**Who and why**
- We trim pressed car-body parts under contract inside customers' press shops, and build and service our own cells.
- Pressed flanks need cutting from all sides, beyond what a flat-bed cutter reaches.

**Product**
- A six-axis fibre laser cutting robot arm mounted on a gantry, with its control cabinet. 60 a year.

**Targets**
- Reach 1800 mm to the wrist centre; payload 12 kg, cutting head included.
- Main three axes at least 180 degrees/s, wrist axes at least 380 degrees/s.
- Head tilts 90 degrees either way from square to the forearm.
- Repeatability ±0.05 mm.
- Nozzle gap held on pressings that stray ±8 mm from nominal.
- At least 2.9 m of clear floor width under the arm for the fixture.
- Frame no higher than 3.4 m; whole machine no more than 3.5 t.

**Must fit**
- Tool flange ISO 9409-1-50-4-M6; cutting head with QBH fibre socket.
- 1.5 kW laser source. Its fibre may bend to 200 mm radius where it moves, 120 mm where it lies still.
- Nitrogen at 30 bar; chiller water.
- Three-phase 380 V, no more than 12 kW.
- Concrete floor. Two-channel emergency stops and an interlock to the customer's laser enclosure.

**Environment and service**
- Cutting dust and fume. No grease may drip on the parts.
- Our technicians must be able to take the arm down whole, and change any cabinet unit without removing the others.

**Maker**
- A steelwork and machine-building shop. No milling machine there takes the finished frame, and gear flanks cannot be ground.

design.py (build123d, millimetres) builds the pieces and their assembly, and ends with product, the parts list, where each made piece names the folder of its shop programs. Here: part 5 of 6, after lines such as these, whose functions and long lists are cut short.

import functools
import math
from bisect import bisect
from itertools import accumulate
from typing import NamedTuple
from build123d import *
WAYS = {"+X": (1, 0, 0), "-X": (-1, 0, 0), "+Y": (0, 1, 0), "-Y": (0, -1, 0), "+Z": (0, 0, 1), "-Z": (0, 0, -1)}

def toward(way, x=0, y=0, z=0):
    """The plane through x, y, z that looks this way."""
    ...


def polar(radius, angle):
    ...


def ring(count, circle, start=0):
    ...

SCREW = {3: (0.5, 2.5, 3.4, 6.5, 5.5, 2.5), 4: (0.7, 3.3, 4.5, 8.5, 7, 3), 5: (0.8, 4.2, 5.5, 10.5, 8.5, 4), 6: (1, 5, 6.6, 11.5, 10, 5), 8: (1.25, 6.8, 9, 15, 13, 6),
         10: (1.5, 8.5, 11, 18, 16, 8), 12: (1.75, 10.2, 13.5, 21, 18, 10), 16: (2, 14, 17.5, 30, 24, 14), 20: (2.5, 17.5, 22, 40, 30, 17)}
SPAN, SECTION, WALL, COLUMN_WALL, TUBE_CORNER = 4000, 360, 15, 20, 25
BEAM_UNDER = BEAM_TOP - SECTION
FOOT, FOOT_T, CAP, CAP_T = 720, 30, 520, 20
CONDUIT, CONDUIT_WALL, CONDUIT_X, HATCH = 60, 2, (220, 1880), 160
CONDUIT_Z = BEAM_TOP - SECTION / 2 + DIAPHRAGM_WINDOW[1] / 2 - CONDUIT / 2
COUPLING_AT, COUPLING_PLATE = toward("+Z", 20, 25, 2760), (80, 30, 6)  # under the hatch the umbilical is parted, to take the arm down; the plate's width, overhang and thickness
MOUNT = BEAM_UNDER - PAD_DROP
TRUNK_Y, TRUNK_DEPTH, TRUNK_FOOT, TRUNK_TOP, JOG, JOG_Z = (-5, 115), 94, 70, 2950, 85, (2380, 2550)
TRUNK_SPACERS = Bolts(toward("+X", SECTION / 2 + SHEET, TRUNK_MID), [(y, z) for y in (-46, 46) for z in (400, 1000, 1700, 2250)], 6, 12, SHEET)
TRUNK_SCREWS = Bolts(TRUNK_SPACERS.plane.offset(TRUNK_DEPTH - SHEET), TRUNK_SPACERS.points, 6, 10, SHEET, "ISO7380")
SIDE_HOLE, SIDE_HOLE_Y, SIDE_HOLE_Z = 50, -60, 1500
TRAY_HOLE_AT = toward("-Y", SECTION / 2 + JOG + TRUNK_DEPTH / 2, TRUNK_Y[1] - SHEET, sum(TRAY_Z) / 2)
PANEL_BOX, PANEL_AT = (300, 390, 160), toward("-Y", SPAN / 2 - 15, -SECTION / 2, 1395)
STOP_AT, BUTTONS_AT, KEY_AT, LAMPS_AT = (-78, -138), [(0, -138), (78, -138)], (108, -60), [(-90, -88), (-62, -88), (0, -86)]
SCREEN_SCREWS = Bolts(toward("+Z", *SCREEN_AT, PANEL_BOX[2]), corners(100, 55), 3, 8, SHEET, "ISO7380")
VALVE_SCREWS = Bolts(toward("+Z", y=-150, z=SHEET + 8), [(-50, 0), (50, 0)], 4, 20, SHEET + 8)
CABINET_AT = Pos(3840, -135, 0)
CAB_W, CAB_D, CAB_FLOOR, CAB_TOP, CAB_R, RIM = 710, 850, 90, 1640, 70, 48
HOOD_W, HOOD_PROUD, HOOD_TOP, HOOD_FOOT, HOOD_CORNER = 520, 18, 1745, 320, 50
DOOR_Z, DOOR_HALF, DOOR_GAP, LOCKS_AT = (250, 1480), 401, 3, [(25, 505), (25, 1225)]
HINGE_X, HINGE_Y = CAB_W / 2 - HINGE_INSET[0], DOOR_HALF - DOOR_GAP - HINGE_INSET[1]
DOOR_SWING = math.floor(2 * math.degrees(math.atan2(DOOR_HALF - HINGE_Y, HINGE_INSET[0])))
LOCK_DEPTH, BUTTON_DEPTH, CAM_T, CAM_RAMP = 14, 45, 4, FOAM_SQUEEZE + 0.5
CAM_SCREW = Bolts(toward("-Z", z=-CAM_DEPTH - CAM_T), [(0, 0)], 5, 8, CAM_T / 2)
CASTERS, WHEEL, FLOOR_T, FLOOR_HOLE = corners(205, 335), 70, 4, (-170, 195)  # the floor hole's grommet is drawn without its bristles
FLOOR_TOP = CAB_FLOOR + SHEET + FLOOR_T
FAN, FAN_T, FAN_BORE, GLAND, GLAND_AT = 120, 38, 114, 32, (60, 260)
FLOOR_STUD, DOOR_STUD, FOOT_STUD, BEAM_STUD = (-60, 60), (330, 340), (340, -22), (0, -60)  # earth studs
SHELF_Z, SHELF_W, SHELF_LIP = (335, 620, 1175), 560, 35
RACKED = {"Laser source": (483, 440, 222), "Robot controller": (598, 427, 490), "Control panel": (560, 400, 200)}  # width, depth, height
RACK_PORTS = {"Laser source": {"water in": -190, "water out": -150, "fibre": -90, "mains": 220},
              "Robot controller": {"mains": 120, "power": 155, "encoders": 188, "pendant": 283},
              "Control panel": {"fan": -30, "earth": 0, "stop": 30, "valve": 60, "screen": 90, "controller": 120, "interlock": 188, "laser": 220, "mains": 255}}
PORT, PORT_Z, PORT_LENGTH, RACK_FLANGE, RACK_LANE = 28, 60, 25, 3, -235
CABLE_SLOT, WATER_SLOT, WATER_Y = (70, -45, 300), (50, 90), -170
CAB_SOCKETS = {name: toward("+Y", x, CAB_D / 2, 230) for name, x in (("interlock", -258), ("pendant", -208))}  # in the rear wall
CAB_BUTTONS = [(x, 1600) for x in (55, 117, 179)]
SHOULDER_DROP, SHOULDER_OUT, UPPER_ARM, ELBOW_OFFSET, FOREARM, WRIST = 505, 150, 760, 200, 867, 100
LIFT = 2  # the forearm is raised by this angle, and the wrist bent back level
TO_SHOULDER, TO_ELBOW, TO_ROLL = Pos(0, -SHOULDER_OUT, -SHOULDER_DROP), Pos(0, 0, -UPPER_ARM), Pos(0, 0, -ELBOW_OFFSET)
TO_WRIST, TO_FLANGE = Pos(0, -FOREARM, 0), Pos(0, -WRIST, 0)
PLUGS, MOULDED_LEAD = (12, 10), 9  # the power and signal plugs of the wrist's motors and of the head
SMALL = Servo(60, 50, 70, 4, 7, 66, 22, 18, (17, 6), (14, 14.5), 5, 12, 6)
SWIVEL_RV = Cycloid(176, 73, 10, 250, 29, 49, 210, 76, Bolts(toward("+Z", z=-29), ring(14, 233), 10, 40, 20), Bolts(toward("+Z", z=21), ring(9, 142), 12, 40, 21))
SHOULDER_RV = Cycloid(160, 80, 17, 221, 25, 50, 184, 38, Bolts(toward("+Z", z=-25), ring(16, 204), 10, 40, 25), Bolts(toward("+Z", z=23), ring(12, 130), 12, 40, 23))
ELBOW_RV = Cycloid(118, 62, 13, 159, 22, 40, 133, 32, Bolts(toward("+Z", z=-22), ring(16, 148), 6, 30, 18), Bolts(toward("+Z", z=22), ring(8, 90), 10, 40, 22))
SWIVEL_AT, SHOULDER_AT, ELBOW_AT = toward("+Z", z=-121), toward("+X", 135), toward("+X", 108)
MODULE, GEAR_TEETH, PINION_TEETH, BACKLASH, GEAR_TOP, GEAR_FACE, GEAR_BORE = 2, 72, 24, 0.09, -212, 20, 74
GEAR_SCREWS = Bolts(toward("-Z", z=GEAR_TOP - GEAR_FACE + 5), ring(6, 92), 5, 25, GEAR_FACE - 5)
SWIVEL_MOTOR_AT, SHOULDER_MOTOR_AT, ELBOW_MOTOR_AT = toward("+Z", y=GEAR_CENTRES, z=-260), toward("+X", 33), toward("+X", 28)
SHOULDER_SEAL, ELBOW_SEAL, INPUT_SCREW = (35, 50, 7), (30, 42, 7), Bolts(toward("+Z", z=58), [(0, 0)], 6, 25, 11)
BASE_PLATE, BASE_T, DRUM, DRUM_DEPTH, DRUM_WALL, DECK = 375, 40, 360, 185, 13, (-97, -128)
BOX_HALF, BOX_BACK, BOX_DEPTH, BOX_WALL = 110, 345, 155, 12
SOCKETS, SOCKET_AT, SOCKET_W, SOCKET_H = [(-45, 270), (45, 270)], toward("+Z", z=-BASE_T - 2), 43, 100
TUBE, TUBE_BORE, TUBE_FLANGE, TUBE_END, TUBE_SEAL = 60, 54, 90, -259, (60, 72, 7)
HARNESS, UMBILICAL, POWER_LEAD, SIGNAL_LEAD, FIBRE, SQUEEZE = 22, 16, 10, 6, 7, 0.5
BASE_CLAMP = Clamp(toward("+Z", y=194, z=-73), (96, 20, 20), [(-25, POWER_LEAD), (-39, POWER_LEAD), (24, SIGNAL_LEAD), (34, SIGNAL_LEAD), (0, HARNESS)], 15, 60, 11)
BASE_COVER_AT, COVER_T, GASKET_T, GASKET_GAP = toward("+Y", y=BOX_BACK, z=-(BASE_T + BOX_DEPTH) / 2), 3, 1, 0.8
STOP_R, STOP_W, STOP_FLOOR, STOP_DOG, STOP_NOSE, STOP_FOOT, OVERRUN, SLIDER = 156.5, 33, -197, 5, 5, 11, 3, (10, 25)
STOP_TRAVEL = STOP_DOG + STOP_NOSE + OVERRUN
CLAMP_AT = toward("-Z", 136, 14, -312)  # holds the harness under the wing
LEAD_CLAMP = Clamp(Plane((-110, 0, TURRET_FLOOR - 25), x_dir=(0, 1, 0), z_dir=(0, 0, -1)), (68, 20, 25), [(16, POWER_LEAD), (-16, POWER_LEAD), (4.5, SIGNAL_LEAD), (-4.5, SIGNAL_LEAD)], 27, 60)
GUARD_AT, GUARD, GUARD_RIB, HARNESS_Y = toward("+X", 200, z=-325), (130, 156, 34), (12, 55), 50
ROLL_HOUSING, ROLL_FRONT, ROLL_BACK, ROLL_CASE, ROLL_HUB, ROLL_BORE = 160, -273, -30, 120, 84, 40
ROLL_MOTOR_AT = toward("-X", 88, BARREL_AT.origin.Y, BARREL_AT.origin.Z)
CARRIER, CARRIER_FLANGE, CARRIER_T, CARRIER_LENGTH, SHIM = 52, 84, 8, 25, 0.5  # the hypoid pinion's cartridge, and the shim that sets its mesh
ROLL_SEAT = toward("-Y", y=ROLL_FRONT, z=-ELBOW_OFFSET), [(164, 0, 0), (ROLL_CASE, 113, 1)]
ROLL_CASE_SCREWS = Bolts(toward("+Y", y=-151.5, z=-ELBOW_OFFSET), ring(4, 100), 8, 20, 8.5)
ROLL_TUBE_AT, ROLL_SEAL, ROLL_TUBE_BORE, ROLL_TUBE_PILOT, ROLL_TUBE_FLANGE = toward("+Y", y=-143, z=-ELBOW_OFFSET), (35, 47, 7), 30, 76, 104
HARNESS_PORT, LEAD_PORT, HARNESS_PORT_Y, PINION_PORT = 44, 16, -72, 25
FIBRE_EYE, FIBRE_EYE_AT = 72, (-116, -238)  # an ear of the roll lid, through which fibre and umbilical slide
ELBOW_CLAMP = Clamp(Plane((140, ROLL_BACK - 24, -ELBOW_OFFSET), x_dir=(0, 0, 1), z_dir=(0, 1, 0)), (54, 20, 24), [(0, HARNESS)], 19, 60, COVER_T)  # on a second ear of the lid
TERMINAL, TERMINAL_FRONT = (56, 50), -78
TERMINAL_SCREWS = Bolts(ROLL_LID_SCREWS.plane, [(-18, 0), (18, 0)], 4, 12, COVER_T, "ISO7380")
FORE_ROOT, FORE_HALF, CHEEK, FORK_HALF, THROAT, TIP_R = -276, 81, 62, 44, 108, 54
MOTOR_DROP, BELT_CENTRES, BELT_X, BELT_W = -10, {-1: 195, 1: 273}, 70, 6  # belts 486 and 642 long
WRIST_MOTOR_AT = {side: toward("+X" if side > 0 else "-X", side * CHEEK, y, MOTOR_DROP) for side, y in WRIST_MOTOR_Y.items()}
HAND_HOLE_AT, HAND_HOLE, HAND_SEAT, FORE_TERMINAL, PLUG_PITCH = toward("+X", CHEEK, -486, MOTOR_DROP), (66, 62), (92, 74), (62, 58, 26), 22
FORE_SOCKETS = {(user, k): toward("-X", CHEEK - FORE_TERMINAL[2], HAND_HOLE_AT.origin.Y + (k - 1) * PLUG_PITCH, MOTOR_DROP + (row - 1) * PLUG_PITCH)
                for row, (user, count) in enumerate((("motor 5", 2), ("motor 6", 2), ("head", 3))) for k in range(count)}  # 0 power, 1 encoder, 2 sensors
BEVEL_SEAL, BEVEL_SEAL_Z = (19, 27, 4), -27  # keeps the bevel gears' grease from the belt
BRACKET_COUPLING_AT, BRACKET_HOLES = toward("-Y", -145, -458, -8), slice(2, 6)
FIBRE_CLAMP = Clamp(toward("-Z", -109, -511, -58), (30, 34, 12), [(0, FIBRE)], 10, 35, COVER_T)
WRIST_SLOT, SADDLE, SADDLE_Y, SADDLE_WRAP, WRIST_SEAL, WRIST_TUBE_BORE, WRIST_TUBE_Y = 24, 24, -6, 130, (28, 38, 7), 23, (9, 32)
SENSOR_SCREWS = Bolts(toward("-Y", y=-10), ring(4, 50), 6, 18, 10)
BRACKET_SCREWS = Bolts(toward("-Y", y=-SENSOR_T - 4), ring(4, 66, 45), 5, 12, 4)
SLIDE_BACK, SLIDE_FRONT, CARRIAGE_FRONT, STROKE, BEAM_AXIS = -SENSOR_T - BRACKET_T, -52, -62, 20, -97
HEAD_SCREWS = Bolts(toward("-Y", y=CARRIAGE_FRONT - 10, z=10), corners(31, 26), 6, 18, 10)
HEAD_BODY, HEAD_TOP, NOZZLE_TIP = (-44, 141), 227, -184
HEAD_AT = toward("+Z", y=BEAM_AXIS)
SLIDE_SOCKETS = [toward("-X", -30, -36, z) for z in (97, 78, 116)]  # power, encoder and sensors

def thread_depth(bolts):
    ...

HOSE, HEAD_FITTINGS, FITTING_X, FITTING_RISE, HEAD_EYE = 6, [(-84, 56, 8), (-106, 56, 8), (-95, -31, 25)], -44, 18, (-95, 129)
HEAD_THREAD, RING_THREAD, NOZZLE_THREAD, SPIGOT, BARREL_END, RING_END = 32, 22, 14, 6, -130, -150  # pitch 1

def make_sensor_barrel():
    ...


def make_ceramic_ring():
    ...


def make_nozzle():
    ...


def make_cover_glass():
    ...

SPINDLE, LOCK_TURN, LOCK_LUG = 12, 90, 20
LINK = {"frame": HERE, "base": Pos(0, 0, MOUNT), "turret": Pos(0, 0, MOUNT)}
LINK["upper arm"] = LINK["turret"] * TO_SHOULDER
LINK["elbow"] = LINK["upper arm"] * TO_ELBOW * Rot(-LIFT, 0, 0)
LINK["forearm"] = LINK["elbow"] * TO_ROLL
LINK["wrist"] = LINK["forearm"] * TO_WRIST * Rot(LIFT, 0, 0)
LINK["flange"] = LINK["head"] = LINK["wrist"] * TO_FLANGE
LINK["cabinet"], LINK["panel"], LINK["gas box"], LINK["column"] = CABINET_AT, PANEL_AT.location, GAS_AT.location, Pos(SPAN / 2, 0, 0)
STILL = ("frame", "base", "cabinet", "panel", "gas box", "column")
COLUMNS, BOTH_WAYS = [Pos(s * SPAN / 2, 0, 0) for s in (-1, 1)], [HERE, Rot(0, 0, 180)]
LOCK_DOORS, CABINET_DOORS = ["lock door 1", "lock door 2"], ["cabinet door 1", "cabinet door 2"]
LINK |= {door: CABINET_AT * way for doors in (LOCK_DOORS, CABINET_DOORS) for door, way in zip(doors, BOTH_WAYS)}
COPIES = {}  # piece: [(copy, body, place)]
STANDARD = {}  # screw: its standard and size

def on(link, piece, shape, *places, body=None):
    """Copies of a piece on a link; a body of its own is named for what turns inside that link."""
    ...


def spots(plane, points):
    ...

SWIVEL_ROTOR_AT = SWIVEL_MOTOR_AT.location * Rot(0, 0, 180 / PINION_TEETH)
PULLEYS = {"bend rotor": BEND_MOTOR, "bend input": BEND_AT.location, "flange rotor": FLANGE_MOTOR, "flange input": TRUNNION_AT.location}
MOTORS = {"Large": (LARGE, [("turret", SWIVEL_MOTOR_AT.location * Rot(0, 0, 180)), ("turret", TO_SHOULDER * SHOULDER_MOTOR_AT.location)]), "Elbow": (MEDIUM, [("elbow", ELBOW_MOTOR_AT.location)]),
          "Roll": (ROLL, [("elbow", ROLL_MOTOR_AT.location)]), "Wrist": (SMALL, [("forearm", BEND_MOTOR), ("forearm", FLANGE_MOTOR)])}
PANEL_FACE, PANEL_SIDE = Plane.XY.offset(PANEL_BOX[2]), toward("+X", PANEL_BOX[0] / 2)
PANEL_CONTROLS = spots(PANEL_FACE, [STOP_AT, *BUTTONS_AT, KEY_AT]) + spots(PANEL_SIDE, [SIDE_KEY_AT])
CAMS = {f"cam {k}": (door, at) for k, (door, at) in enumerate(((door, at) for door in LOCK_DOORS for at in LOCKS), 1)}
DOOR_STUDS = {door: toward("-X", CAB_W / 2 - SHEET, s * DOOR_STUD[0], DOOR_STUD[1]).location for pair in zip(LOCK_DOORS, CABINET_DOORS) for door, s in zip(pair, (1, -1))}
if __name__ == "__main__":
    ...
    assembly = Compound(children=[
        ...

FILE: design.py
        *on("head", "Cover glass", make_cover_glass(), HEAD_AT.offset(-22).location),  # Cover glass
        *on("head", "Sensor barrel", make_sensor_barrel(), HEAD_AT.location),  # Sensor barrel
        *on("head", "Ceramic ring", make_ceramic_ring(), HEAD_AT.location),  # Ceramic ring
        *on("head", "Nozzle", make_nozzle(), HEAD_AT.location),  # Nozzle
    ])

    # ------------------------------------------------------------ Pieces
    STEEL, IRON, CAST_ALLOY, ALLOY, GEAR_STEEL = "mild steel S235", "cast iron", "aluminium A356", "aluminium 6061-T6", "case-hardening steel 16MnCr5"
    GREY, WHITE, BLUE, SILVER = "#4b4b4d paint", "#ececec paint", "#1668dc paint", "#a0a0a0 paint"
    MADE = {
        (STEEL, GREY): ["Foot plate", "Left column", "Right column", "Foot gusset", "Cap plate", "Cap gusset", "Beam gusset", "Front web", "Rear web", "Beam top", "Beam bottom", "Diaphragm", "Arm pad",
                        "Left end plate", "Right end plate", "Conduit", "Coupling plate", "Trunk", "Trunk face", "Trunk cover", "Beam tray", "Tray corner", "Gas back", "Gas lid"],
        (STEEL, WHITE): ["Floor duct", "Column duct box", "Cabinet duct box", "Panel back", "Panel lid", "Cabinet shell", "Cabinet floor", "Cabinet rim", "Cabinet cap", "Shelf", "Lock door", "Cabinet door",
                         "Door frame", "Mullion"],
        (STEEL, "#2b2b2d paint"): ["Cabinet body"],
        (STEEL, SILVER): ["Cabinet hood", "Hood cheek", "Hood rail"],
        (STEEL, BLUE): ["Base cover", "Roll lid", "Arm cap", "Guard plate"],
        (STEEL, "zinc steel"): ["Motor plate", "Pulley washer", "Pinion washer", "Stop slider"],
        ("stainless steel 304", "stainless steel"): ["Pinion shim", "Trunnion shim", "Flange shim"],
        (IRON, BLUE): ["Base", "Turret"],
        ("ductile iron", BLUE): ["Upper arm"],  # EN-GJS-500-7
        (CAST_ALLOY, BLUE): ["Elbow housing", "Forearm", "Wrist"],
        ("aluminium 5052-H32", BLUE): ["Forearm cover", "Fibre bracket"],
        ("PA12", BLUE): ["Shoulder cover", "Elbow cover", "Barrel lid", "Harness guard", "Harness clamp"],
        ("PA12", "dark grey plastic"): ["Base jaw", "Lead jaw", "Elbow jaw", "Fibre jaw"],
        (GEAR_STEEL, "steel"): ["Centre gear", "Swivel pinion"],
        ("steel C45", "blackened steel"): ["Cable tube", "Roll tube", "Wrist tube", "Trunnion", "Bearing spacer", "Inner spacer", "Shaft collar"],
        (ALLOY, "aluminium"): ["Pulley", "Head bracket"],
        ("rubber NBR", "black rubber"): ["Forearm gasket", "Base gasket"],
        ("FR4", "green plastic"): ["Battery board"],
    }
    pieces = {name: {"folder": name.lower().replace(" ", "_"), "material": material, "finish": finish} for (material, finish), names in MADE.items() for name in names}
    pieces |= {name: {"bought": f"{b.kind} M{b.d}x{b.length}", "finish": "blackened steel" if b.kind == "ISO4762" else "zinc steel"} for name, b in STANDARD.items()}

    def thread(d, pitch, start, end, male=False, y=0):
        return [{"male": male, "d": d, "pitch": pitch, "from": [0, y, start], "to": [0, y, end]}]

    def spigot(d, shoulder, way=1, male=False, y=0):
        return thread(d, 1, shoulder, shoulder + way * (SPIGOT + (not male)), male, y)

    def threads(bolts, depth=None):
        ends = zip(bolts.places(bolts.grip), bolts.places(bolts.grip + (depth or thread_depth(bolts))))
        return [{"male": False, "d": bolts.d, "pitch": SCREW[bolts.d][0], "from": list(a.position), "to": list(b.position)} for a, b in ends]

    def buy(name, *parts):
        """One bought thing; each part is (piece, material, finish, grams) and, if it has any, its threads."""
        for piece, material, finish, grams, *cut in parts:
            pieces[piece] = {"bought": name, "material": material, "finish": finish, "grams": grams, **({"threads": cut[0]} if cut else {})}

    def buy_motor(size, rating, grams):
        motor = MOTORS[size][0]
        end_screw = 6 if motor.frame > 60 else 4
        buy(f"AC servo motor {rating}, {motor.frame} frame, with 24 V brake, absolute encoder{'' if motor.plugs else ', two plug leads'} and shaft seal",
            (f"{size} motor stator", "aluminium", "black paint", round(0.58 * grams)), (f"{size} motor brake", "steel", "#303030 paint", round(0.17 * grams)),
            (f"{size} motor encoder", "plastic", "black plastic", round(0.03 * grams)),
            (f"{size} motor rotor", "steel", "steel", round(0.22 * grams), thread(end_screw, SCREW[end_screw][0], motor.shaft[1], motor.shaft[1] - 3 * end_screw)))

    def buy_cycloid(joint, name, unit, grams, gear, *cut):
        buy(name, (f"{joint} case", "steel", "blackened steel", round(0.33 * grams)), (f"{joint} hub", "steel", "steel", round(0.67 * grams) - gear, threads(unit.hub_bolts)),
            (f"{joint} input", "steel", "steel", gear, *cut))

    buy_motor("Large", "400 V 1.8 kW 11.5 N m, up to 4500 rpm", 9800)
    buy_motor("Elbow", "400 V 1 kW 3.18 N m, up to 6000 rpm", 3900)
    buy_motor("Roll", "400 V 400 W 1.27 N m, up to 6000 rpm", 1600)
    buy_motor("Wrist", "400 V 200 W 0.64 N m, up to 6000 rpm, short shaft 14 x 14.5", 1300)
    # The whole arm hangs in the swivel's main bearing, and tilts it by up to 3220 N m
    buy_cycloid("Swivel", "hollow cycloidal reducer RV-120C, 36.75:1, 1176 N m, tilting moment 3920 N m", SWIVEL_RV, 19500, 1750, threads(GEAR_SCREWS))
    buy_cycloid("Shoulder", "cycloidal reducer RV-125N, 121:1, 1225 N m", SHOULDER_RV, 13900, 350)
    buy_cycloid("Elbow", "cycloidal reducer RV-42N, 141:1, 412 N m", ELBOW_RV, 6300, 180)
    # The three wrist gear sets are built to a robot maker's drawing, not taken from a catalogue
    buy("hollow hypoid reducer 60:1, 60 N m, with crossed roller bearing and pinion cartridge", ("Roll case", "aluminium", "aluminium", 1500, threads(ROLL_CASE_SCREWS)), ("Roll hub", "steel", "steel", 2600),
        ("Roll pinion", "steel", "steel", 170), ("Pinion carrier", "steel", "steel", 400))
    buy("flat strain wave reducer 80:1, 29 N m, with crossed roller bearing", ("Bend case", "steel", "blackened steel", 200), ("Bend cover", "steel", "blackened steel", 100), ("Bend hub", "steel", "steel", 240),
        ("Wave generator", "steel", "steel", 130, thread(4, 0.7, SMALL.shaft[1], SMALL.shaft[1] - 12)))
    buy("hollow bevel and strain wave reducer 50:1, 25 N m, with flange ISO 9409-1-50-4-M6", ("Flange case", "steel", BLUE, 620), ("Tool flange", "steel", "steel", 750, threads(SENSOR_SCREWS, 9.5)),
        ("Bevel shaft", "steel", "steel", 140, thread(4, 0.7, SMALL.shaft[1], SMALL.shaft[1] - 12)))
    buy("ball bearing 6807-2RS, 35 x 47 x 7", ("Support inner ring", "steel", "steel", 12), ("Support outer ring", "steel", "steel", 17))
    buy("ball bearing 6814, 70 x 90 x 10", ("Centre inner ring", "steel", "steel", 55), ("Centre outer ring", "steel", "steel", 80))
    buy("ball bearing 6902-2RS, 15 x 28 x 7", ("Shaft inner ring", "steel", "steel", 6), ("Shaft outer ring", "steel", "steel", 10))
    buy("wave spring 80 x 89.5 x 0.6, 4 high when free, 200 N at 2", ("Wave spring", "spring steel", "blackened steel", 6))
    pieces["Wave spring"]["flexible"] = True
    buy("timing belt HTD 486-3M-6", ("Bend belt", "rubber", "black rubber", 8))
    buy("timing belt HTD 642-3M-6", ("Flange belt", "rubber", "black rubber", 10))
    buy("parallel key DIN 6885 B 5 x 5", ("Shaft key", "steel", "steel", 1.5))
    buy("circlip DIN 472, 28", ("Circlip", "spring steel", "blackened steel", 2))
    for piece, size, grams in (("Tube", TUBE_SEAL, 14), ("Shoulder", SHOULDER_SEAL, 11), ("Elbow", ELBOW_SEAL, 8), ("Roll", ROLL_SEAL, 9), ("Wrist", WRIST_SEAL, 6), ("Bevel", BEVEL_SEAL, 2)):
        buy("lip seal {} x {} x {}".format(*size), (f"{piece} seal", "rubber NBR", "black rubber", grams))
    buy("screw plug DIN 908 M10 x 1", ("Grease plug", "steel", "zinc steel", 7, thread(10, 1, 0, -8, True)))
    buy("screw plug DIN 906 M10 x 1", ("Vent plug", "steel", "zinc steel", 4, thread(10, 1, -0.5, -8.5, True)))
    buy("polyurethane buffer 33 x 10, 90 Shore A", ("Stop buffer", "polyurethane rubber", "black rubber", 10))
    buy("collision sensor with 24 V switch, self-resetting", ("Collision sensor", "aluminium", "aluminium", 300, threads(BRACKET_SCREWS)))
    buy("ball screw slide, stroke 20, with 48 V 50 W servo, brake and encoder", ("Slide case", "aluminium", "#b9b5ae paint", 1100), ("Slide carriage", "aluminium", "aluminium", 250, threads(HEAD_SCREWS, 9.5)))
    buy("3D fibre laser cutting head 3 kW, QBH, lenses 100 and 200, 30 bar, with capacitive gap sensor", ("Lens", "glass", "clear", 7), ("Focus lens", "glass", "clear", 6), ("Cover glass", "glass", "clear", 6),
        ("Head body", "aluminium", "#cfccc6 paint", 1700, spigot(HEAD_THREAD, HEAD_BODY[0], y=BEAM_AXIS) + spigot(HEAD_THREAD, HEAD_BODY[1], -1, y=BEAM_AXIS)),
        ("Fibre socket", "stainless steel", "stainless steel", 450, spigot(HEAD_THREAD, HEAD_BODY[1], -1, True)),
        ("Sensor barrel", "stainless steel", "stainless steel", 420, spigot(HEAD_THREAD, HEAD_BODY[0], 1, True) + spigot(RING_THREAD, BARREL_END)),
        ("Ceramic ring", "ceramic", "white plastic", 25, spigot(RING_THREAD, BARREL_END, 1, True) + spigot(NOZZLE_THREAD, RING_END)), ("Nozzle", "copper", "chrome", 35, spigot(NOZZLE_THREAD, RING_END, 1, True)))
    buy("chemical anchor M20 with washer and nut", ("Anchor", "steel", "zinc steel", 230))
    buy("rectangular connector 24 B with hood and levers, 46 poles and earth, 500 V 16 A", ("Base socket", "aluminium", "grey paint", 620))
    buy("rectangular connector 10 B with hood and levers, 42 poles, shielded, 250 V 10 A", ("Encoder socket", "aluminium", "grey paint", 380))
    for piece, name, grams in (("Large power", "M17 for motor and brake, 7 poles, 630 V 20 A", 45), ("Large encoder", "M12 for an encoder, 8 poles", 20),
                               ("Elbow power", "13 for motor and brake, 7 poles, 630 V 9 A", 14), ("Elbow encoder", "10 for an encoder, 8 poles", 8),
                               ("Wrist power", "12 for motor and brake, 6 poles, 630 V 5 A", 12), ("Signal", "10 for an encoder or sensors, 8 poles, screened", 8)):
        buy(f"keyed round plug {name}", (f"{piece} plug", "zinc", "nickel", grams))
    buy("lithium battery pack 3.6 V 5 Ah in a plastic case with lugs, fuse and plug", ("Battery", "plastic", "black plastic", 60))
    buy("distribution block with sealed, keyed plugs, IP67, 500 V 10 A", ("Elbow terminal", "plastic", "grey plastic", 140, threads(TERMINAL_SCREWS)))
    buy("flanged distribution block with seven sealed, keyed sockets and two plug leads, IP67, 500 V 10 A", ("Forearm terminal", "plastic", "grey plastic", 150))
    buy("touch screen 8 inch, 24 V 10 W", ("Screen", "plastic", "#3a3a3a plastic", 900, threads(SCREEN_SCREWS)))
    buy("emergency stop button 22 mm, two channels, 24 V", ("Stop button", "plastic", "red plastic", 70, thread(22, 1, 0, -14, True)))
    buy("white push button 22 mm, 24 V", ("Push button", "plastic", "white plastic", 25, thread(22, 1, 0, -14, True)))
    buy("emergency stop button 22 mm with a head of 30, two channels, 24 V", ("Red button", "plastic", "red plastic", 60, thread(22, 1, 0, -14, True)))
    for piece, poles in (("Interlock", 12), ("Pendant", 19)):
        buy(f"keyed panel socket 22 mm, {poles} poles, screened, 24 V", (f"{piece} socket", "zinc", "nickel", 50, thread(22, 1, 0, -14, True)))
    buy("key switch 22 mm, two channels, 24 V", ("Key switch", "zinc", "chrome", 45, thread(22, 1, 0, -14, True)))
    buy("quarter-turn lock 22 mm with friction spring", ("Door lock", "zinc", "black paint", 28, thread(22, 1, 0, -LOCK_DEPTH, True)), ("Lock spindle", "zinc", "black paint", 40, threads(CAM_SCREW)))
    buy("ramped cam 27 for a quarter-turn lock", ("Lock cam", "steel", "zinc steel", 17))
    buy("concealed weld-on hinge with spring-loaded pin 6", ("Hinge pin", "steel", "zinc steel", 28))
    buy("nylon washer 6.4 x 12 x 2.5", ("Hinge washer", "nylon", "white plastic", 0.3))
    buy("self-adhesive EPDM foam strip 18 x 12", ("Door seal", "EPDM foam", "black rubber", 130))
    buy("self-adhesive EPDM foam strip 16 x 10", ("Mullion seal", "EPDM foam", "black rubber", 30))
    buy("closed-cell EPDM foam block 122 x 40 x 22, cut for five cables", ("Cable seal", "EPDM foam", "black rubber", 14))
    buy("ring nut M22 x 1", ("Control nut", "brass", "nickel", 7, thread(22, 1, 0, 4)))
    buy("panel lamp 8 mm, 24 V", ("Lamp", "plastic", "white plastic", 5, thread(8, 0.75, 0, -8, True)))
    buy("ring nut M8 x 0.75", ("Lamp nut", "brass", "nickel", 1, thread(8, 0.75, 0, 3)))
    buy("signal tower 24 V 5 W", ("Signal tower", "plastic", "#b8c4d6 plastic", 450))
    buy("cutting gas valve block 24 V, 30 bar, with pressure switch and couplings for water", ("Gas valve", "aluminium", "aluminium", 1300))
    buy("swivel caster 70 with brake and M12 stem, 150 kg", ("Caster fork", "steel", "zinc steel", 480, thread(12, 1.75, CAB_FLOOR + 22, CAB_FLOOR, True)), ("Caster wheel", "plastic", "#4a3420 plastic", 170))
    buy("robot controller 380 V 5 kVA with seven servo amplifiers, brake outputs, safety contactors and safety-rated limits of position and speed", ("Robot controller", "steel", "#d8d4c8 paint", 70000))
    buy("fibre laser source 1.5 kW, 380 V, water-cooled, with 15 m delivery fibre and QBH plug", ("Laser source", "steel", "#303030 paint", 55000))
    buy("control unit with 32 A breaker, branch fuses, earth bar, 24 V 10 A supply, safety relay, computer and height control", ("Control panel", "steel", "grey paint", 25000))
    buy("fan 120 x 38, 24 V 12 W, 150 m3/h, with filter and guards", ("Fan", "plastic", "black plastic", 300))
    buy("cable gland M32 x 1.5", ("Mains gland", "brass", "nickel", 110, thread(GLAND, 1.5, 0, -15, True)))
    buy("self-sealing bulkhead coupling M32 x 1.5 for three hoses of 6, 40 bar, with two plugs", ("Hose coupling", "aluminium", "aluminium", 130, thread(GLAND, 1.5, 0, -15, True)))
    buy("lock nut M32 x 1.5", ("Gland nut", "brass", "nickel", 14, thread(GLAND, 1.5, 0, 5)))
    buy("weld stud M6 x 12 with earth lug and nut", ("Earth stud", "steel", "steel", 6))
    buy("hexagon spacer M6 x 90, male and female", ("Trunk spacer", "steel", "zinc steel", 61, thread(6, 1, 0, -TRUNK_SPACERS.length, True) + thread(6, 1, 90, 90 - thread_depth(TRUNK_SCREWS))))
    for piece, size, grams in (("Column", "50 x 22", 13), ("Sheet", "50 x 2", 4), ("Beam", "100 x 10", 17), ("Floor", "100 x 6 with brush seal", 13), ("Water", "50 x 6", 6), ("Blind", "40 x 2, closed", 7),
                               ("Harness", "44 x 14", 6), ("Lead", "16 x 14", 4), ("Fibre", "50 x 3", 5), ("Throat", "40 x 8, bore 16", 16),
                               ("Conduit", "56 x 10", 8), ("Pad", "80 x 24", 22), ("Hatch", "160 x 15, closed", 85)):
        buy(f"grommet {size}", (f"{piece} grommet", "rubber NBR", "black rubber", grams))
    for piece, size in (("Motor", "104x2.5"), ("Tube", f"{ROLL_TUBE_PILOT - 0.4:g}x2"), *((piece, f"{pilot - 3.2:g}x2") for piece, pilot in (
            ("Swivel", SWIVEL_RV.pilot), ("Shoulder", SHOULDER_RV.pilot), ("Elbow", ELBOW_RV.pilot), ("Roll", ROLL_CASE), ("Carrier", CARRIER)))):
        pieces[f"{piece} O-ring"] = {"bought": f"ORING {size}", "material": "rubber NBR", "finish": "black rubber"}
    pieces |= {name: {"bought": standard} for name, standard in {"Clinch nut": "CLINCH M4", "Rack nut": "CLINCH M6", "Beam nut": "ISO4032 M20", "Caster nut": "ISO4032 M12", "Dowel": "ISO2338 10x40", "Standoff": "STANDOFF M3x8",
                                                                 "Bracket dowel": "ISO2338 5x20", "Head dowel": "ISO2338 5x12", "Jaw nut": "ISO4032 M5"}.items()}

    # ------------------------------------------------------------ Joins; steel is MAG-welded, sheet is stitch-welded by TIG
    # Screws of the gantry and the arm, those on turning shafts too, are set with thread locker, and the reducers' hubs, cases and screws with sealant
    def copies(piece, *numbers):
        return [name for k, (name, _, _) in enumerate(COPIES[piece], 1) if not numbers or k in numbers]

    def joined(how, first, *others):
        return [[first, other, how] for other in others]

    def column_gussets(k):
        return copies("Foot gusset", *range(8 * k + 1, 8 * k + 9)), copies("Cap gusset", *range(8 * k + 1, 8 * k + 9))

    TUBES, WEBS, BEAM_GUSSETS = ["Left column-1", "Right column-1"], ["Front web-1", "Rear web-1"], copies("Beam gusset")
    END_PLATES = ["Left end plate-1", "Right end plate-1"]
    CLINCHED = {"Trunk cover-1": (1, 2), "Panel back-1": range(3, 7), "Gas back-1": range(7, 11), "Cabinet hood-1": (11, 12), "Cabinet shell-1": (13, 14), "Door frame-1": range(15, 19), "Door frame-2": range(19, 23)}
    STUDDED = ["Foot plate-2", "Beam bottom-2", "Cabinet floor-1", "Lock door-1", "Cabinet door-1", "Lock door-2", "Cabinet door-2"]
    LINED = {"Right column-1": copies("Column grommet"), "Trunk-1": ["Sheet grommet-1"], "Beam tray-1": copies("Sheet grommet", 2, 3), "Right end plate-1": ["Beam grommet-1"],
             "Cabinet floor-1": ["Floor grommet-1", "Water grommet-1"], "Panel lid-1": ["Blind grommet-1"], "Elbow housing-1": ["Harness grommet-1", "Lead grommet-1"], "Roll lid-1": ["Fibre grommet-1"],
             "Forearm-1": ["Throat grommet-1"], "Conduit-1": copies("Conduit grommet"), "Arm pad-1": ["Pad grommet-1"], "Beam top-1": ["Hatch grommet-1"]}
    joins = [
        *(j for sheet, numbers in CLINCHED.items() for j in joined("press", sheet, *copies("Clinch nut", *numbers))),
        *(j for k, shelf in enumerate(copies("Shelf"), 1) for j in joined("press", shelf, *copies("Rack nut", 2 * k - 1, 2 * k))),
        *(j for wall, grommets in LINED.items() for j in joined("press", wall, *grommets)),
        *([plate, stud, "weld"] for plate, stud in zip(STUDDED, copies("Earth stud"))),
        *(j for k, tube in enumerate(TUBES) for j in joined("weld", tube, f"Foot plate-{k + 1}", f"Cap plate-{k + 1}", *sum(column_gussets(k), []))),
        *(j for k in (0, 1) for j in joined("weld", f"Foot plate-{k + 1}", *column_gussets(k)[0]) + joined("weld", f"Cap plate-{k + 1}", *column_gussets(k)[1])),
        *(j for web in WEBS for j in joined("weld", web, "Beam top-1", "Arm pad-1", *copies("Beam bottom"), *copies("Diaphragm"), *END_PLATES, *copies("Cap plate", 3, 4))),
        *([gusset, WEBS[k // 2 % 2 == 0], "weld"] for k, gusset in enumerate(BEAM_GUSSETS)),
        *([gusset, f"Cap plate-{3 + k // 4}", "weld"] for k, gusset in enumerate(BEAM_GUSSETS)),
        *joined("weld", "Arm pad-1", *copies("Beam bottom")), *joined("weld", "Conduit-1", *copies("Diaphragm", 4, 5, 6)), *joined("weld", "Rear web-1", "Coupling plate-1"),
        *joined("weld", "Trunk-1", "Trunk face-1"), *joined("weld", "Beam tray-1", "Tray corner-1"), *joined("weld", "Floor duct-1", "Column duct box-1", "Cabinet duct box-1"),
        *joined("weld", "Cabinet shell-1", "Cabinet floor-1", *copies("Cabinet rim"), *copies("Cabinet cap")),
        *joined("weld", "Cabinet body-1", *copies("Cabinet rim"), *copies("Cabinet cap"), *copies("Shelf")),
        *joined("weld", "Cabinet hood-1", *copies("Hood cheek"), *copies("Hood rail")),
        *(j for k in (1, 2) for j in joined("weld", f"Door frame-{k}", "Cabinet shell-1", *copies("Hinge pin", *range(4 * k - 3, 4 * k + 1)))),
        *(j for k in (1, 2) for j in joined("glue", f"Door frame-{k}", f"Door seal-{k}") + joined("glue", f"Mullion-{k}", f"Mullion seal-{k}")),
        *joined("press", "Base-1", *copies("Dowel"), "Cable seal-1"), *joined("press", "Base cover-1", *copies("Standoff")),
        *joined("press", "Turret-1", "Tube seal-1", "Shoulder seal-1", *copies("Stop buffer")), *joined("press", "Elbow housing-1", "Elbow seal-1"),
        *joined("press", "Swivel input-1", *copies("Centre inner ring")),
        *joined("press", "Roll hub-1", "Roll seal-1"), *joined("press", "Tool flange-1", "Wrist seal-1"),
        *joined("press", "Trunnion-1", "Support inner ring-1", "Bevel seal-1", *copies("Shaft outer ring")), *joined("press", "Bevel shaft-1", *copies("Shaft inner ring")),
        *joined("press", "Wrist-1", "Wrist tube-1"),
        *joined("press", "Head bracket-1", *copies("Bracket dowel")), *joined("press", "Slide carriage-1", *copies("Head dowel")),
    ]

    # ------------------------------------------------------------ Axes
    def point(link, *xyz):
        return (LINK[link] * Pos(*xyz)).position

    def direction(link, way):
        return point(link, *WAYS[way]) - point(link, 0, 0, 0)

    def hinge(name, link, moves, place, span=None):
        """A hinge about the z of a place on that link."""
        axis = Plane(LINK[link] * place)
        return {"name": name, "type": "hinge", "on": "frame" if link in STILL else link, "moves": moves, "at": axis.origin, "axis": axis.z_dir, **({"range": span} if span else {})}

    # The ranges are the controller's with this head, its hoses and its fibre; the bare arm would roll 200, bend 150 and turn its flange 455 each way.
    # Its safety-rated limits stop every axis inside its range, and slow the swivel to 30 degrees a second at each end, which leaves 25 J for the hard stop's buffer
    joints = [
        hinge("swivel", "base", "turret", SWIVEL_AT.location, [-180, 180]),
        hinge("shoulder", "turret", "upper arm", TO_SHOULDER * toward("-X").location, [-105, 155]),
        hinge("elbow", "upper arm", "elbow", TO_ELBOW * toward("+X").location, [LIFT - 86, LIFT + 160]),
        hinge("roll", "elbow", "forearm", ROLL_SEAT[0].location, [-180, 180]),
        hinge("bend", "forearm", "wrist", TO_WRIST * toward("+X").location, [-110 - LIFT, 110 - LIFT]),
        hinge("flange", "wrist", "flange", TO_FLANGE * toward("-Y").location, [-180, 180]),
        {"name": "height", "type": "slide", "on": "flange", "moves": "head", "at": point("head", 0, SLIDE_FRONT, 0), "axis": direction("head", "+Z"), "range": [-STROKE / 2, STROKE / 2]},
        hinge("swivel input", "turret", "swivel input", Pos(0, 0, GEAR_TOP)),
        hinge("swivel rotor", "turret", "swivel rotor", SWIVEL_ROTOR_AT),
        hinge("shoulder rotor", "turret", "shoulder rotor", TO_SHOULDER * SHOULDER_MOTOR_AT.location),
        hinge("elbow rotor", "elbow", "elbow rotor", ELBOW_MOTOR_AT.location),
        hinge("roll rotor", "elbow", "roll rotor", ROLL_MOTOR_AT.location),
        *(hinge(shaft, "forearm", shaft, at) for shaft, at in PULLEYS.items()),
        hinge("stop slider", "turret", "stop slider", Pos(0, 0, STOP_FLOOR), [-STOP_TRAVEL, STOP_TRAVEL]) | {"lifts_off": True},
    ]
    stops = [*({"joint": "height", "at": s * STROKE / 2, "between": ["Slide carriage-1", "Slide case-1"]} for s in (-1, 1)),
             *({"joint": "stop slider", "at": s * STOP_TRAVEL, "between": ["Stop slider-1", buffer]} for s, buffer in zip((-1, 1), copies("Stop buffer")))]
    # On each side both cams are turned, then the lock door opens, then the other leaf
    for side, (first, second) in enumerate(zip(LOCK_DOORS, CABINET_DOORS), 1):
        unlocked = {cam: LOCK_TURN for cam, (door, _) in CAMS.items() if door == first}
        for door, s, way, after in ((first, 1, "+Z", unlocked), (second, -1, "-Z", unlocked | {first: 90})):
            axis = BOTH_WAYS[side - 1] * toward(way, HINGE_X, s * HINGE_Y, DOOR_Z[0] + DOOR_GAP).location
            joints.append(hinge(door, "cabinet", door, axis, [0, DOOR_SWING]) | {"after": after, "holds_by": "hand"})
            stops.append({"joint": door, "at": DOOR_SWING, "between": [f"{door.capitalize()[:-2]}-{side}", "Cabinet shell-1"]})
    for k, (cam, (door, at)) in enumerate(CAMS.items(), 1):
        pair = [f"Lock spindle-{k}", f"Door lock-{k}"]
        joints.append(hinge(cam, door, cam, at, [0, LOCK_TURN]) | {"holds_by": pair})
        stops += [{"joint": cam, "at": angle, "between": pair} for angle in (0, LOCK_TURN)]
    couples = [
        {"follows": "swivel input", "drive": "swivel", "ratio": 36.75, "between": ["Swivel input-1", "Swivel hub-1"], "unit": True},
        {"follows": "swivel rotor", "drive": "swivel input", "ratio": -GEAR_TEETH / PINION_TEETH, "between": ["Swivel pinion-1", "Centre gear-1"]},
        {"follows": "shoulder rotor", "drive": "shoulder", "ratio": -121, "between": ["Shoulder input-1", "Shoulder hub-1"], "unit": True},
        {"follows": "elbow rotor", "drive": "elbow", "ratio": -141, "between": ["Elbow input-1", "Elbow hub-1"], "unit": True},
        {"follows": "roll rotor", "drive": "roll", "ratio": 60, "between": ["Roll pinion-1", "Roll hub-1"], "unit": True},
        {"follows": "bend input", "drive": "bend", "ratio": 80, "between": ["Wave generator-1", "Bend hub-1"], "unit": True},
        {"follows": "bend rotor", "drive": "bend input", "between": ["Pulley-1", "Pulley-2"], "belt": "Bend belt-1"},
        # This shaft also turns once with each turn of the bend, which the controller makes up for
        {"follows": "flange input", "drive": "flange", "ratio": -50, "between": ["Bevel shaft-1", "Tool flange-1"], "unit": True},
        {"follows": "flange rotor", "drive": "flange input", "between": ["Pulley-3", "Pulley-4"], "belt": "Flange belt-1"},
    ]

    def drive(joint, size, k, rated, peak, speed):
        return {"joint": joint, "by": [f"{size} motor stator-{k}", f"{size} motor rotor-{k}"], "rated": rated, "peak": peak, "speed": speed, "brake": True}

    # Rated torque is the motor's, times the ratio, times 0.8 for cycloids, 0.75 for the bend and 0.7 for the right-angle sets, or the reducer's own limit where that is less.
    # At full speed the motors run at 3860, 4240, 5170, 4350, 5800 and 5830 rpm.
    drives = [drive("swivel", "Large", 1, 1010, 2450, 210), drive("shoulder", "Large", 2, 1110, 2780, 210), drive("elbow", "Elbow", 1, 358, 1020, 220),
              drive("roll", "Roll", 1, 53, 150, 435), drive("bend", "Wrist", 1, 29, 56, 435), {**drive("flange", "Wrist", 2, 22, 40, 700), "with": "bend"},
              {"joint": "height", "by": ["Slide case-1", "Slide carriage-1"], "rated": 200, "peak": 500, "speed": 200, "brake": True}]

    # ------------------------------------------------------------ Cables
    def cable(d, finish, radius, *runs):
        """A cable along straight runs, each (link, point, point, ...), with its corners rounded."""
        way = [("frame" if link in STILL else link, point(link, *p)) for link, *points in runs for p in points]
        legs = [b[1] - a[1] for a, b in zip(way, way[1:])]
        backs = [0, *(radius * math.tan(math.radians(a.get_angle(b)) / 2) for a, b in zip(legs, legs[1:])), 0]
        shares = [min(1, 0.98 * leg.length / (a + b + 1e-6)) for leg, a, b in zip(legs, backs, backs[1:])]
        through = [[*way[0], legs[0].normalized()]]
        for k, (link, corner) in enumerate(way[1:-1]):
            back, before, after = backs[k + 1] * min(shares[k:k + 2]), legs[k].normalized(), legs[k + 1].normalized()
            through += [[link, corner - before * back, before]] * (back > 1) + [[link, corner + after * back, after]]
        return {"d": d, "finish": finish, "through": through + [[*way[-1], legs[-1].normalized()]]}

    def port(unit, name, lane=RACK_LANE):
        """From a racked unit's rear socket back to the lane in which the lead passes the shelves."""
        y, z = RACK_PORTS[unit][name], SHELF_Z[list(RACKED).index(unit)] + PORT_Z
        return "cabinet", (SHELF_W / 2 - RACKED[unit][1] - PORT_LENGTH, y, z), (lane, y, z)

    def back_to(run):
        return run[0], *run[:0:-1]

    def up_trunk(x, y, z, top):
        """Along the floor duct at the height z and up the trunk, in the lane x, y of the column."""
        return "column", (x, y, z), *([(x, y, JOG_Z[0]), (x + JOG, y, JOG_Z[1])] if top > JOG_Z[1] else [(x, y, top)])

    def to_trunk(start, across, x, y, z, top):
        """From a socket down through the shelves and the cabinet's floor, `across` from the middle of its hole."""
        hole = (FLOOR_HOLE[0] + across, y - CABINET_AT.position.Y)
        return start, ("cabinet", (*start[-1][:2], 290), (*hole, 170), (*hole, z)), up_trunk(x, y, z, top)

    def to_socket(k, y, lane, z):
        x = SPAN / 2 + TRAY_HOLE_AT.origin.X
        return "frame", (x, y, z), (x, lane, z), (SOCKETS[k][0] + 300, lane, z), (*SOCKETS[k], z + 30), (*SOCKETS[k], MOUNT + SOCKET_AT.origin.Z + SOCKET_H)

    def to_box(link, y, z, u, v, *end):
        """Through the column from the trunk's hole, at y and z, to a box's hole, at u and v."""
        mouth = point(link, u, v, 0)
        return ("frame", (mouth.X, y, z), (mouth.X, y, mouth.Z)), (link, *end)

    def to_wall(unit, name):
        face = CAB_SOCKETS[name]
        run = port(unit, name, face.origin.X)
        return run, ("cabinet", (*run[-1][:2], face.origin.Z), face.offset(-LOCK_DEPTH).origin)

    def through_swivel(k, socket_at, *by):
        """Lead k, from a base socket through the base's clamp, down the cable tube and out through the turret's clamp."""
        lane, (_, y, z) = (-17, 0.75 * LEAD_CLAMP.lanes[k][0]), LEAD_CLAMP.lane(k, 0)
        return (("base", (*socket_at, -BASE_T - 13), (*socket_at, -102), BASE_CLAMP.lane(k, 17), BASE_CLAMP.lane(k, -40), *by, (*lane, by[-1][2]), (*lane, TUBE_END + 40)),
                ("turret", (*lane, z), (-70, y, z), (-158, y, z)))

    def out_of(face, size, out):
        """From the tail of a plug of this size, on its socket's face."""
        return [face.offset(2.2 * size + step).origin for step in (0, out)]

    def into_plug(size, n, k, out=45):
        motor, seats = MOTORS[size]
        link, place = seats[n]
        return link, *out_of(Plane(place * motor.socket(k).location), motor.plugs[k], out)[::-1]

    def motor_lead(side, user, k, out, *by):
        """From a wrist motor's cap to its plug on the forearm's terminal."""
        cap = Plane(WRIST_MOTOR_AT[side].location * SMALL.socket(k).location).origin
        return "forearm", cap, *(cap + step for step in by), *out_of(FORE_SOCKETS[user, k], PLUGS[k], out)[::-1]

    def to_slide(k, level):
        """From the forearm's terminal over the motors, where it has slack, through throat and wrist, and out at this level of the bracket's groove."""
        size, row, (x, z) = PLUGS[k > 0], 7 - 7 * level, polar(3.6, 120 * k)
        start, end = (out_of(face, size, 2.2 * (PLUGS[0] - size) + out) for face, out in ((FORE_SOCKETS["head", k], 28 + 7 * k), (SLIDE_SOCKETS[k], 20 + 7 * level)))
        return (("forearm", *start, (start[1].X, -560, 28), (start[1].X, -640, 28), (7 - 7 * k, -700, 28), (x, THROAT + 20 - FOREARM, z), (x, 20 - FOREARM, z)),
                ("wrist", (x, -20, z), (x, -45, z), (0, -90, row)), ("flange", (0, SLIDE_BACK + 3.5, row), (end[1].X, SLIDE_BACK + 3.5, row), *end[::-1]))

    def free_hang(x, y, behind, eye):
        """Down from the cable tube at x, y, on the side away from the upper arm, and from behind through the elbow's eye."""
        u, v = (a + b for a, b in zip(FIBRE_EYE_AT, eye))
        return ("turret", (x, y, -680)), ("elbow", (u, behind, 190), (u, behind, v), (u, -60, v))

    # 380 V three-phase and earth, from the plant's lockable isolator: gland -> control unit's 32 A breaker -> fuses -> laser source (8 A) and robot controller (8 A).
    # Earth: the control unit's bar -> the cabinet's stud -> four doors, foot plate and beam; arm, motors and head by the earth core of their own cables.
    # 400 V from the controller's amplifiers: motors 1 and 2 (17 A peak each), 3 (9 A), 4 (4 A), 5 and 6 (2 A), and 48 V for the slide (4 A); by the power cable and the base socket
    # (21 phases, 14 brake cores), then a lead each to motors 1 and 2, the harness and the elbow terminal to motors 3 and 4, and the forearm terminal to the rest.
    # 24 V 4 A from the controller's brake outputs: the seven brakes, in the same cables.
    # 5 V 1 A and serial data: the seven encoders, by the encoder cable and the encoder socket, then in screened leads beside the motors' own; gap and collision sensor likewise.
    # Three screened torsion cables pass the wrist: the slide's phases, brake and earth (6 x 0.34), its encoder (6 x 0.14), and the two sensors (6 x 0.14).
    # 3.6 V 1 mA from the battery through the battery board: the encoders' turn counts while power is off.
    # 24 V 10 A from the control unit: screen, buttons, lamps, signal tower, fan, gas valve.
    # The safety relay drops the controller's contactors and the laser's enable. Its inputs have two channels each: the stop buttons on column and cabinet, the keys for laser and mode,
    # and, by the interlock socket, the enclosure's doors and stops; with that socket empty nothing runs. The teach pendant, with its stop and enabling switch, plugs into the pendant socket.
    # Gas at 30 bar and the chiller's water: plant -> valve block -> umbilical -> head. It holds three PA12 hoses 6 x 1, for 40 bar and bends of 35, and is coupled in the beam and on the forearm.
    # The laser source has two water hoses of its own.
    # Cables with several cores, and sleeves with several hoses, are drawn as one
    BLACK, BLUE_HOSE, LIGHT, EARTH = "black rubber", "blue plastic", "#c8c8c4 plastic", "#9bc53d plastic"
    UNIT_TOP, VALVE_FACE, SCREEN_BACK, STUD_AT = SHELF_Z[2] + RACKED["Control panel"][2], VALVE_SCREWS.plane.origin.Y + 25, PANEL_BOX[2] - 37, (*FLOOR_STUD, FLOOR_TOP + 8)
    BOW_AT, BOW_TOP, HARNESS_FORK, HARNESS_X = (-320, -820), 730, BASE_CLAMP.lane(4, 20), GUARD_AT.origin.X + COVER_T + (HARNESS - 1) / 2
    CLAMPED_Z, FEED_Y = CLAMP_AT.origin.Z - (HARNESS - 1) / 2, HAND_HOLE_AT.origin.Y + PLUG_PITCH
    cables = [
        cable(18, BLACK, 54, ("cabinet", (GLAND_AT[0], CAB_D / 2, 9), (*GLAND_AT, 9), (*GLAND_AT, 200), (RACK_LANE, RACK_PORTS["Control panel"]["mains"], 220)), back_to(port("Control panel", "mains"))),  # mains
        cable(12, BLACK, 36, port("Control panel", "laser"), back_to(port("Laser source", "mains"))),  # mains and enable to the laser
        cable(12, BLACK, 36, port("Control panel", "controller"), back_to(port("Robot controller", "mains"))),  # mains, stop channels and data to the controller
        cable(8, BLACK, 24, *to_wall("Control panel", "interlock")),
        cable(8, BLACK, 24, *to_wall("Robot controller", "pendant")),
        cable(4, EARTH, 12, port("Control panel", "earth"), ("cabinet", (RACK_LANE, RACK_PORTS["Control panel"]["earth"], 250), (*FLOOR_STUD, 220), STUD_AT)),  # earth
        *(cable(4, EARTH, 12, ("cabinet", STUD_AT, (*FLOOR_STUD, 200)), ("frame", point(door, 300, at.position.Y, 200), point(door, 300, 0.7 * at.position.Y, 300)),
                (door, (at * Pos(0, 0, 45)).position, (at * Pos(0, 0, 8)).position)) for door, at in DOOR_STUDS.items()),  # to each leaf, with a loop at its hinge
        cable(4, EARTH, 12, ("cabinet", STUD_AT, (*FLOOR_STUD, 150), (FLOOR_HOLE[0] + 24, 162, 150), (FLOOR_HOLE[0] + 24, 162, 36)), ("column", (440, -12, 36), (*FOOT_STUD, FOOT_T + 8))),
        cable(4, EARTH, 12, ("column", (*FOOT_STUD, FOOT_T + 8), (*FOOT_STUD, 90)), up_trunk(213, 22, 90, TRUNK_TOP), ("column", (213 + JOG, 30, 2790), (150, 30, 2790), (*BEAM_STUD, 2720), (*BEAM_STUD, BEAM_UNDER + WALL + 8))),
        *(cable(13, BLUE_HOSE, 40, ("cabinet", (x, CAB_D / 2, 7), (x, WATER_Y + y, 7), (RACK_LANE, WATER_Y + y, 7), (RACK_LANE, WATER_Y + y, 200), (RACK_LANE, RACK_PORTS["Laser source"][name], 300)),
                back_to(port("Laser source", name))) for name, x, y in (("water in", -30, -10), ("water out", -50, 10))),  # the laser's cooling water
        cable(20, BLACK, 62, *to_trunk(port("Robot controller", "power"), 0, 251, 32, 54, TRUNK_TOP), to_socket(0, 32, 225, 2891)),  # power and brakes
        cable(12, BLACK, 38, *to_trunk(port("Robot controller", "encoders"), 0, 251, 76, 54, TRUNK_TOP), to_socket(1, 76, 265, 2871)),  # encoders
        cable(POWER_LEAD, BLACK, 30, *through_swivel(0, (-36, 268), (-25, 90, -45)), ("turret", (-158, 16, -412)), into_plug("Large", 0, 0, 60)),  # motor 1
        cable(POWER_LEAD, BLACK, 30, *through_swivel(1, (-52, 268), (-70, 70, -45), (-84, -12, -45)), ("turret", (-158, -16, -400)), into_plug("Large", 1, 0, 42)),  # motor 2
        cable(SIGNAL_LEAD, BLACK, 18, *through_swivel(2, (38, 258), (10, 95, -76), (-55, 70, -68), (-55, 3.4, -68)), ("turret", (-158, 4.5, -432), (-158, 70, -432)), into_plug("Large", 0, 1, 40)),  # encoder 1
        cable(SIGNAL_LEAD, BLACK, 18, *through_swivel(3, (50, 258), (18, 88, -76), (-64, 56, -78), (-64, -3.4, -78)), ("turret", (-158, -4.5, -470), (-119, 10, -520)), into_plug("Large", 1, 1, 30)),  # encoder 2
        # The harness is of torsion cable: the swivel twists 550 of its length. It passes outboard of shoulder and elbow, and each free span there is longer than its clamps ever lie apart
        cable(HARNESS, BLACK, 66, ("base", HARNESS_FORK, BASE_CLAMP.lane(4, -40), (3, 113, -25), (3, 14, -25), (3, 14, TUBE_END + 20)),
              ("turret", (3, 14, CLAMPED_Z), (218, 14, CLAMPED_Z), (232, 25 - SHOULDER_OUT, 60 - SHOULDER_DROP)),
              ("upper arm", (232, 20, -40), (HARNESS_X, HARNESS_Y, -210), (HARNESS_X, HARNESS_Y, -440), (HARNESS_X + 6, HARNESS_Y + 10, -620), (HARNESS_X + 6, HARNESS_Y + 5, 30 - UPPER_ARM)),
              ("elbow", (HARNESS_X + 6, ELBOW_CLAMP.plane.origin.Y, -80), ELBOW_CLAMP.lane(0, 80), ELBOW_CLAMP.lane(0, -16), (ROLL_HOUSING / 2 + 6, HARNESS_PORT_Y + 8, -ELBOW_OFFSET),
               (TERMINAL[0] / 2, HARNESS_PORT_Y + 8, -ELBOW_OFFSET))),
        *(cable(d, BLACK, 3 * d, ("base", (x, y + v, -BASE_T - 13), (x, y + v, -137), BASE_CLAMP.lane(4, 43), HARNESS_FORK)) for d, v, (x, y) in zip((14, 10), (42, 22), SOCKETS)),  # its two tails
        cable(20, BLACK, 60, ("cabinet", (-110, CAB_D / 2, 10), (-110, 300, 10), (-290, 185, 25)), ("column", (1000, 50, 54)), up_trunk(245, 50, 54, SIDE_HOLE_Z - 11),
              *to_box("gas box", 50, SIDE_HOLE_Z - 11, -11, 5, (-11, 5, 48), (-11, VALVE_FACE, 48))),  # gas and water to the valve block
        cable(6, BLACK, 20, *to_trunk(port("Control panel", "valve"), 24, 225, 72, 36, SIDE_HOLE_Z + 7), *to_box("gas box", 72, SIDE_HOLE_Z + 7, 0, -14, (0, -14, 22), (0, VALVE_FACE, 22))),  # valve
        # The umbilical, in three lengths: to the beam's coupling, to the forearm's, and to the head. It keeps out of the wrist, and is tied to the fibre
        cable(UMBILICAL, BLACK, 50, *(back_to(run) for run in to_box("gas box", 58, SIDE_HOLE_Z + 13, 12, 4, (12, 4, 48), (12, VALVE_FACE, 48))[::-1]), up_trunk(241, 58, SIDE_HOLE_Z + 13, TRUNK_TOP),
              ("column", (241 + JOG, 58, 2790), (60, 5, 2790)), ("frame", (CONDUIT_X[1] + 50, 5, CONDUIT_Z - 16), (CONDUIT_X[0] - 40, 5, CONDUIT_Z - 16),
                                                                 COUPLING_AT.offset(CONDUIT_Z - 16 - COUPLING_AT.origin.Z).origin, COUPLING_AT.offset(45).origin)),
        cable(UMBILICAL, LIGHT, 200, ("frame", COUPLING_AT.offset(-45).origin, COUPLING_AT.offset(-65).origin, (12, -12, MOUNT - 20)), *free_hang(12, -12, 350, (-7, 7)),
              ("forearm", BRACKET_COUPLING_AT.offset(-120).origin, BRACKET_COUPLING_AT.offset(-45).origin)),
        cable(UMBILICAL, LIGHT, 200, ("forearm", BRACKET_COUPLING_AT.offset(45).origin, BRACKET_COUPLING_AT.offset(150).origin, (BOW_AT[0] - 14, BOW_AT[1] + 10, -30), (BOW_AT[0] - 14, BOW_AT[1] + 10, BOW_TOP + 15)),
              ("head", (FITTING_X, HEAD_EYE[0], BOW_TOP + 15), (FITTING_X, *HEAD_EYE))),
        *(cable(HOSE, colour, 36, ("head", *((FITTING_X + u, HEAD_EYE[0] + v, HEAD_EYE[1] - drop) for drop in (0, 12)), (FITTING_X, y, z + FITTING_RISE + 12), (FITTING_X, y, z + 5)))
          for colour, (y, z, _), (u, v) in zip((BLUE_HOSE, BLUE_HOSE, LIGHT), HEAD_FITTINGS, ring(3, 7.2, 120))),  # water in, water out and cutting gas
        # The laser's fibre in its springy armour bends at 200 radius where it moves and 120 where it lies still. It slides in the elbow's eye as the forearm rolls, and stands in a bow from
        # the forearm's clamp to the head, held up by a glass-fibre rod in the umbilical. The bow has 1700 of free length, enough for bends of 200 in every pose of the wrist
        # Its last 110 over the socket are the rigid QBH plug, drawn at the fibre's size
        cable(FIBRE, LIGHT, 200, port("Laser source", "fibre", -310), ("cabinet", (-310, RACK_PORTS["Laser source"]["fibre"], 146), (-20, RACK_PORTS["Laser source"]["fibre"], 150), (-20, 223, 156), (-275, 223, 54)),
              up_trunk(200, 88, 54, TRUNK_TOP), ("column", (200 + JOG, 88, 2895)), ("frame", (CONDUIT_X[1] + 80, -12, CONDUIT_Z - 17), (-4, -12, CONDUIT_Z - 17), (-4, -20, MOUNT)), *free_hang(-4, -20, 330, (7, -8)),
              ("forearm", FIBRE_CLAMP.lane(0, -130), FIBRE_CLAMP.lane(0, 105), (*BOW_AT, -50), (*BOW_AT, BOW_TOP)), ("head", (0, BEAM_AXIS, BOW_TOP), (0, BEAM_AXIS, HEAD_TOP - 10))),
        cable(9, BLACK, 28, ("elbow", (-TERMINAL[0] / 2, HARNESS_PORT_Y, -ELBOW_OFFSET), (-119, HARNESS_PORT_Y, -ELBOW_OFFSET), (-119, 106, -80)), into_plug("Elbow", 0, 0)),  # motor 3
        cable(5, BLACK, 15, ("elbow", (-119, 100, -66), (-119, 108, -12)), into_plug("Elbow", 0, 1, 20)),  # its encoder's tail
        *(cable(d, BLACK, 3 * d, ("elbow", (TERMINAL[0] / 2, HARNESS_PORT_Y - 3, z - ELBOW_OFFSET), (ROLL_HOUSING / 2 + 8, HARNESS_PORT_Y - 8, z - ELBOW_OFFSET), (124, -92, z - ELBOW_OFFSET)),
                into_plug("Roll", 0, k, 36)) for k, d, z in ((0, 6, -14), (1, 5, 14))),  # motor 4 and its encoder
        *(cable(d, BLACK, 3 * d, ("elbow", (x, TERMINAL_FRONT, -ELBOW_OFFSET)), ("forearm", (x, -330, 0), (4, -410, z), (4, FEED_Y, z), (CHEEK - FORE_TERMINAL[2], FEED_Y, z)))
          for d, x, z in ((10, 6, MOTOR_DROP - PLUG_PITCH), (8, -6, MOTOR_DROP))),  # power and signals, from terminal to terminal
        *(cable(5, BLACK, 15, motor_lead(-1, "motor 5", k, 18 + 12 * k, (0, y, 0), (0, y, z), (-40 - 8 * k, 100, z))) for k, y, z in ((0, 16, -37), (1, 22, -42))),  # motor 5 and its encoder
        *(cable(5, BLACK, 15, motor_lead(1, "motor 6", k, 20, (-14, 60, 0), (-14, 150, 0), (20, 150, 0))) for k in (0, 1)),  # motor 6 and its encoder
        *(cable(SIGNAL_LEAD, BLACK, 18, *to_slide(k, level)) for k, level in enumerate((1, 0, 2))),  # the slide's motor, its encoder, and the sensors
        cable(3, BLACK, 12, ("flange", (-30, -44, 132), (-52, -44, 132)), ("head", (-52, -72, 132), (-25, -72, 132))),  # gap sensor and the head's earth
        cable(3, BLACK, 12, ("flange", (-30, -16, 85), (-54, -16, 85), (-54, -11, 15), (-35, -11, 15))),  # collision sensor
        cable(8, BLACK, 24, *to_trunk(port("Control panel", "screen"), 16, 213, 63, 36, SIDE_HOLE_Z - 5), *to_box("panel", 63, SIDE_HOLE_Z - 5, 8, 0, (8, 0, SCREEN_BACK))),  # operator box
        cable(8, BLACK, 24, *to_trunk(port("Control panel", "stop"), 30, 213, 41, 36, SIDE_HOLE_Z + 6),
              *to_box("panel", 41, SIDE_HOLE_Z + 6, -8, 0, (-8, 0, 60), (*STOP_AT, 60), (*STOP_AT, PANEL_BOX[2] - 45))),  # stop button and keys, to the safety relay
        *(cable(4, BLACK, 12, ("panel", (-8, 0, 20), (-8, 0, 50), (*tuple(behind)[:2], 60), behind, (at * Pos(0, 0, -LOCK_DEPTH)).position))
          for at in PANEL_CONTROLS[3:] for behind in [(at * Pos(0, 0, -LOCK_DEPTH - 20)).position]),  # its tails to the keys
        *(cable(1.6, colour, 9, ("panel", (u, v - 15, SCREEN_BACK), (u, v - 15, 100), (at * Pos(0, v, -depth - 20)).position, (at * Pos(0, v, -depth)).position))
          for u, at, depth in zip(range(-70, 71, 20), spots(PANEL_FACE, LAMPS_AT) + PANEL_CONTROLS[1:3], [LOCK_DEPTH] * 3 + [BUTTON_DEPTH] * 2)
          for colour, v in (("red plastic", 1.5), (BLACK, -1.5))),  # both leads of each lamp and push button, to the screen's terminals
        cable(6, BLACK, 20, ("cabinet", (-100, -250, UNIT_TOP), (-100, -250, UNIT_TOP + 60), (-160, -280, CAB_TOP - 40), (-160, -280, HOOD_TOP))),  # signal tower
        *(cable(d, BLACK, 3 * d, ("cabinet", (x, -250, UNIT_TOP), (x, -250, z), (x, BUTTON_DEPTH - CAB_D / 2 - HOOD_PROUD, z))) for d, (x, z) in zip((4, 4, 6), CAB_BUTTONS)),  # the red one to the safety relay
        cable(4, BLACK, 12, port("Control panel", "fan"), ("cabinet", (RACK_LANE, RACK_PORTS["Control panel"]["fan"], 250), (40, -30, 250), (40, -30, 120), (40, FAN / 2 - 150, 120))),  # fan
        *(cable(1.6, colour, 6, ("base", (55, BOX_BACK - 20, z), (55, BOX_BACK - 40, z), (2, BOX_BACK - 40, z), (2, BOX_BACK - 7, z))) for colour, z in (("red plastic", -96), (BLACK, -99))),  # battery to its board
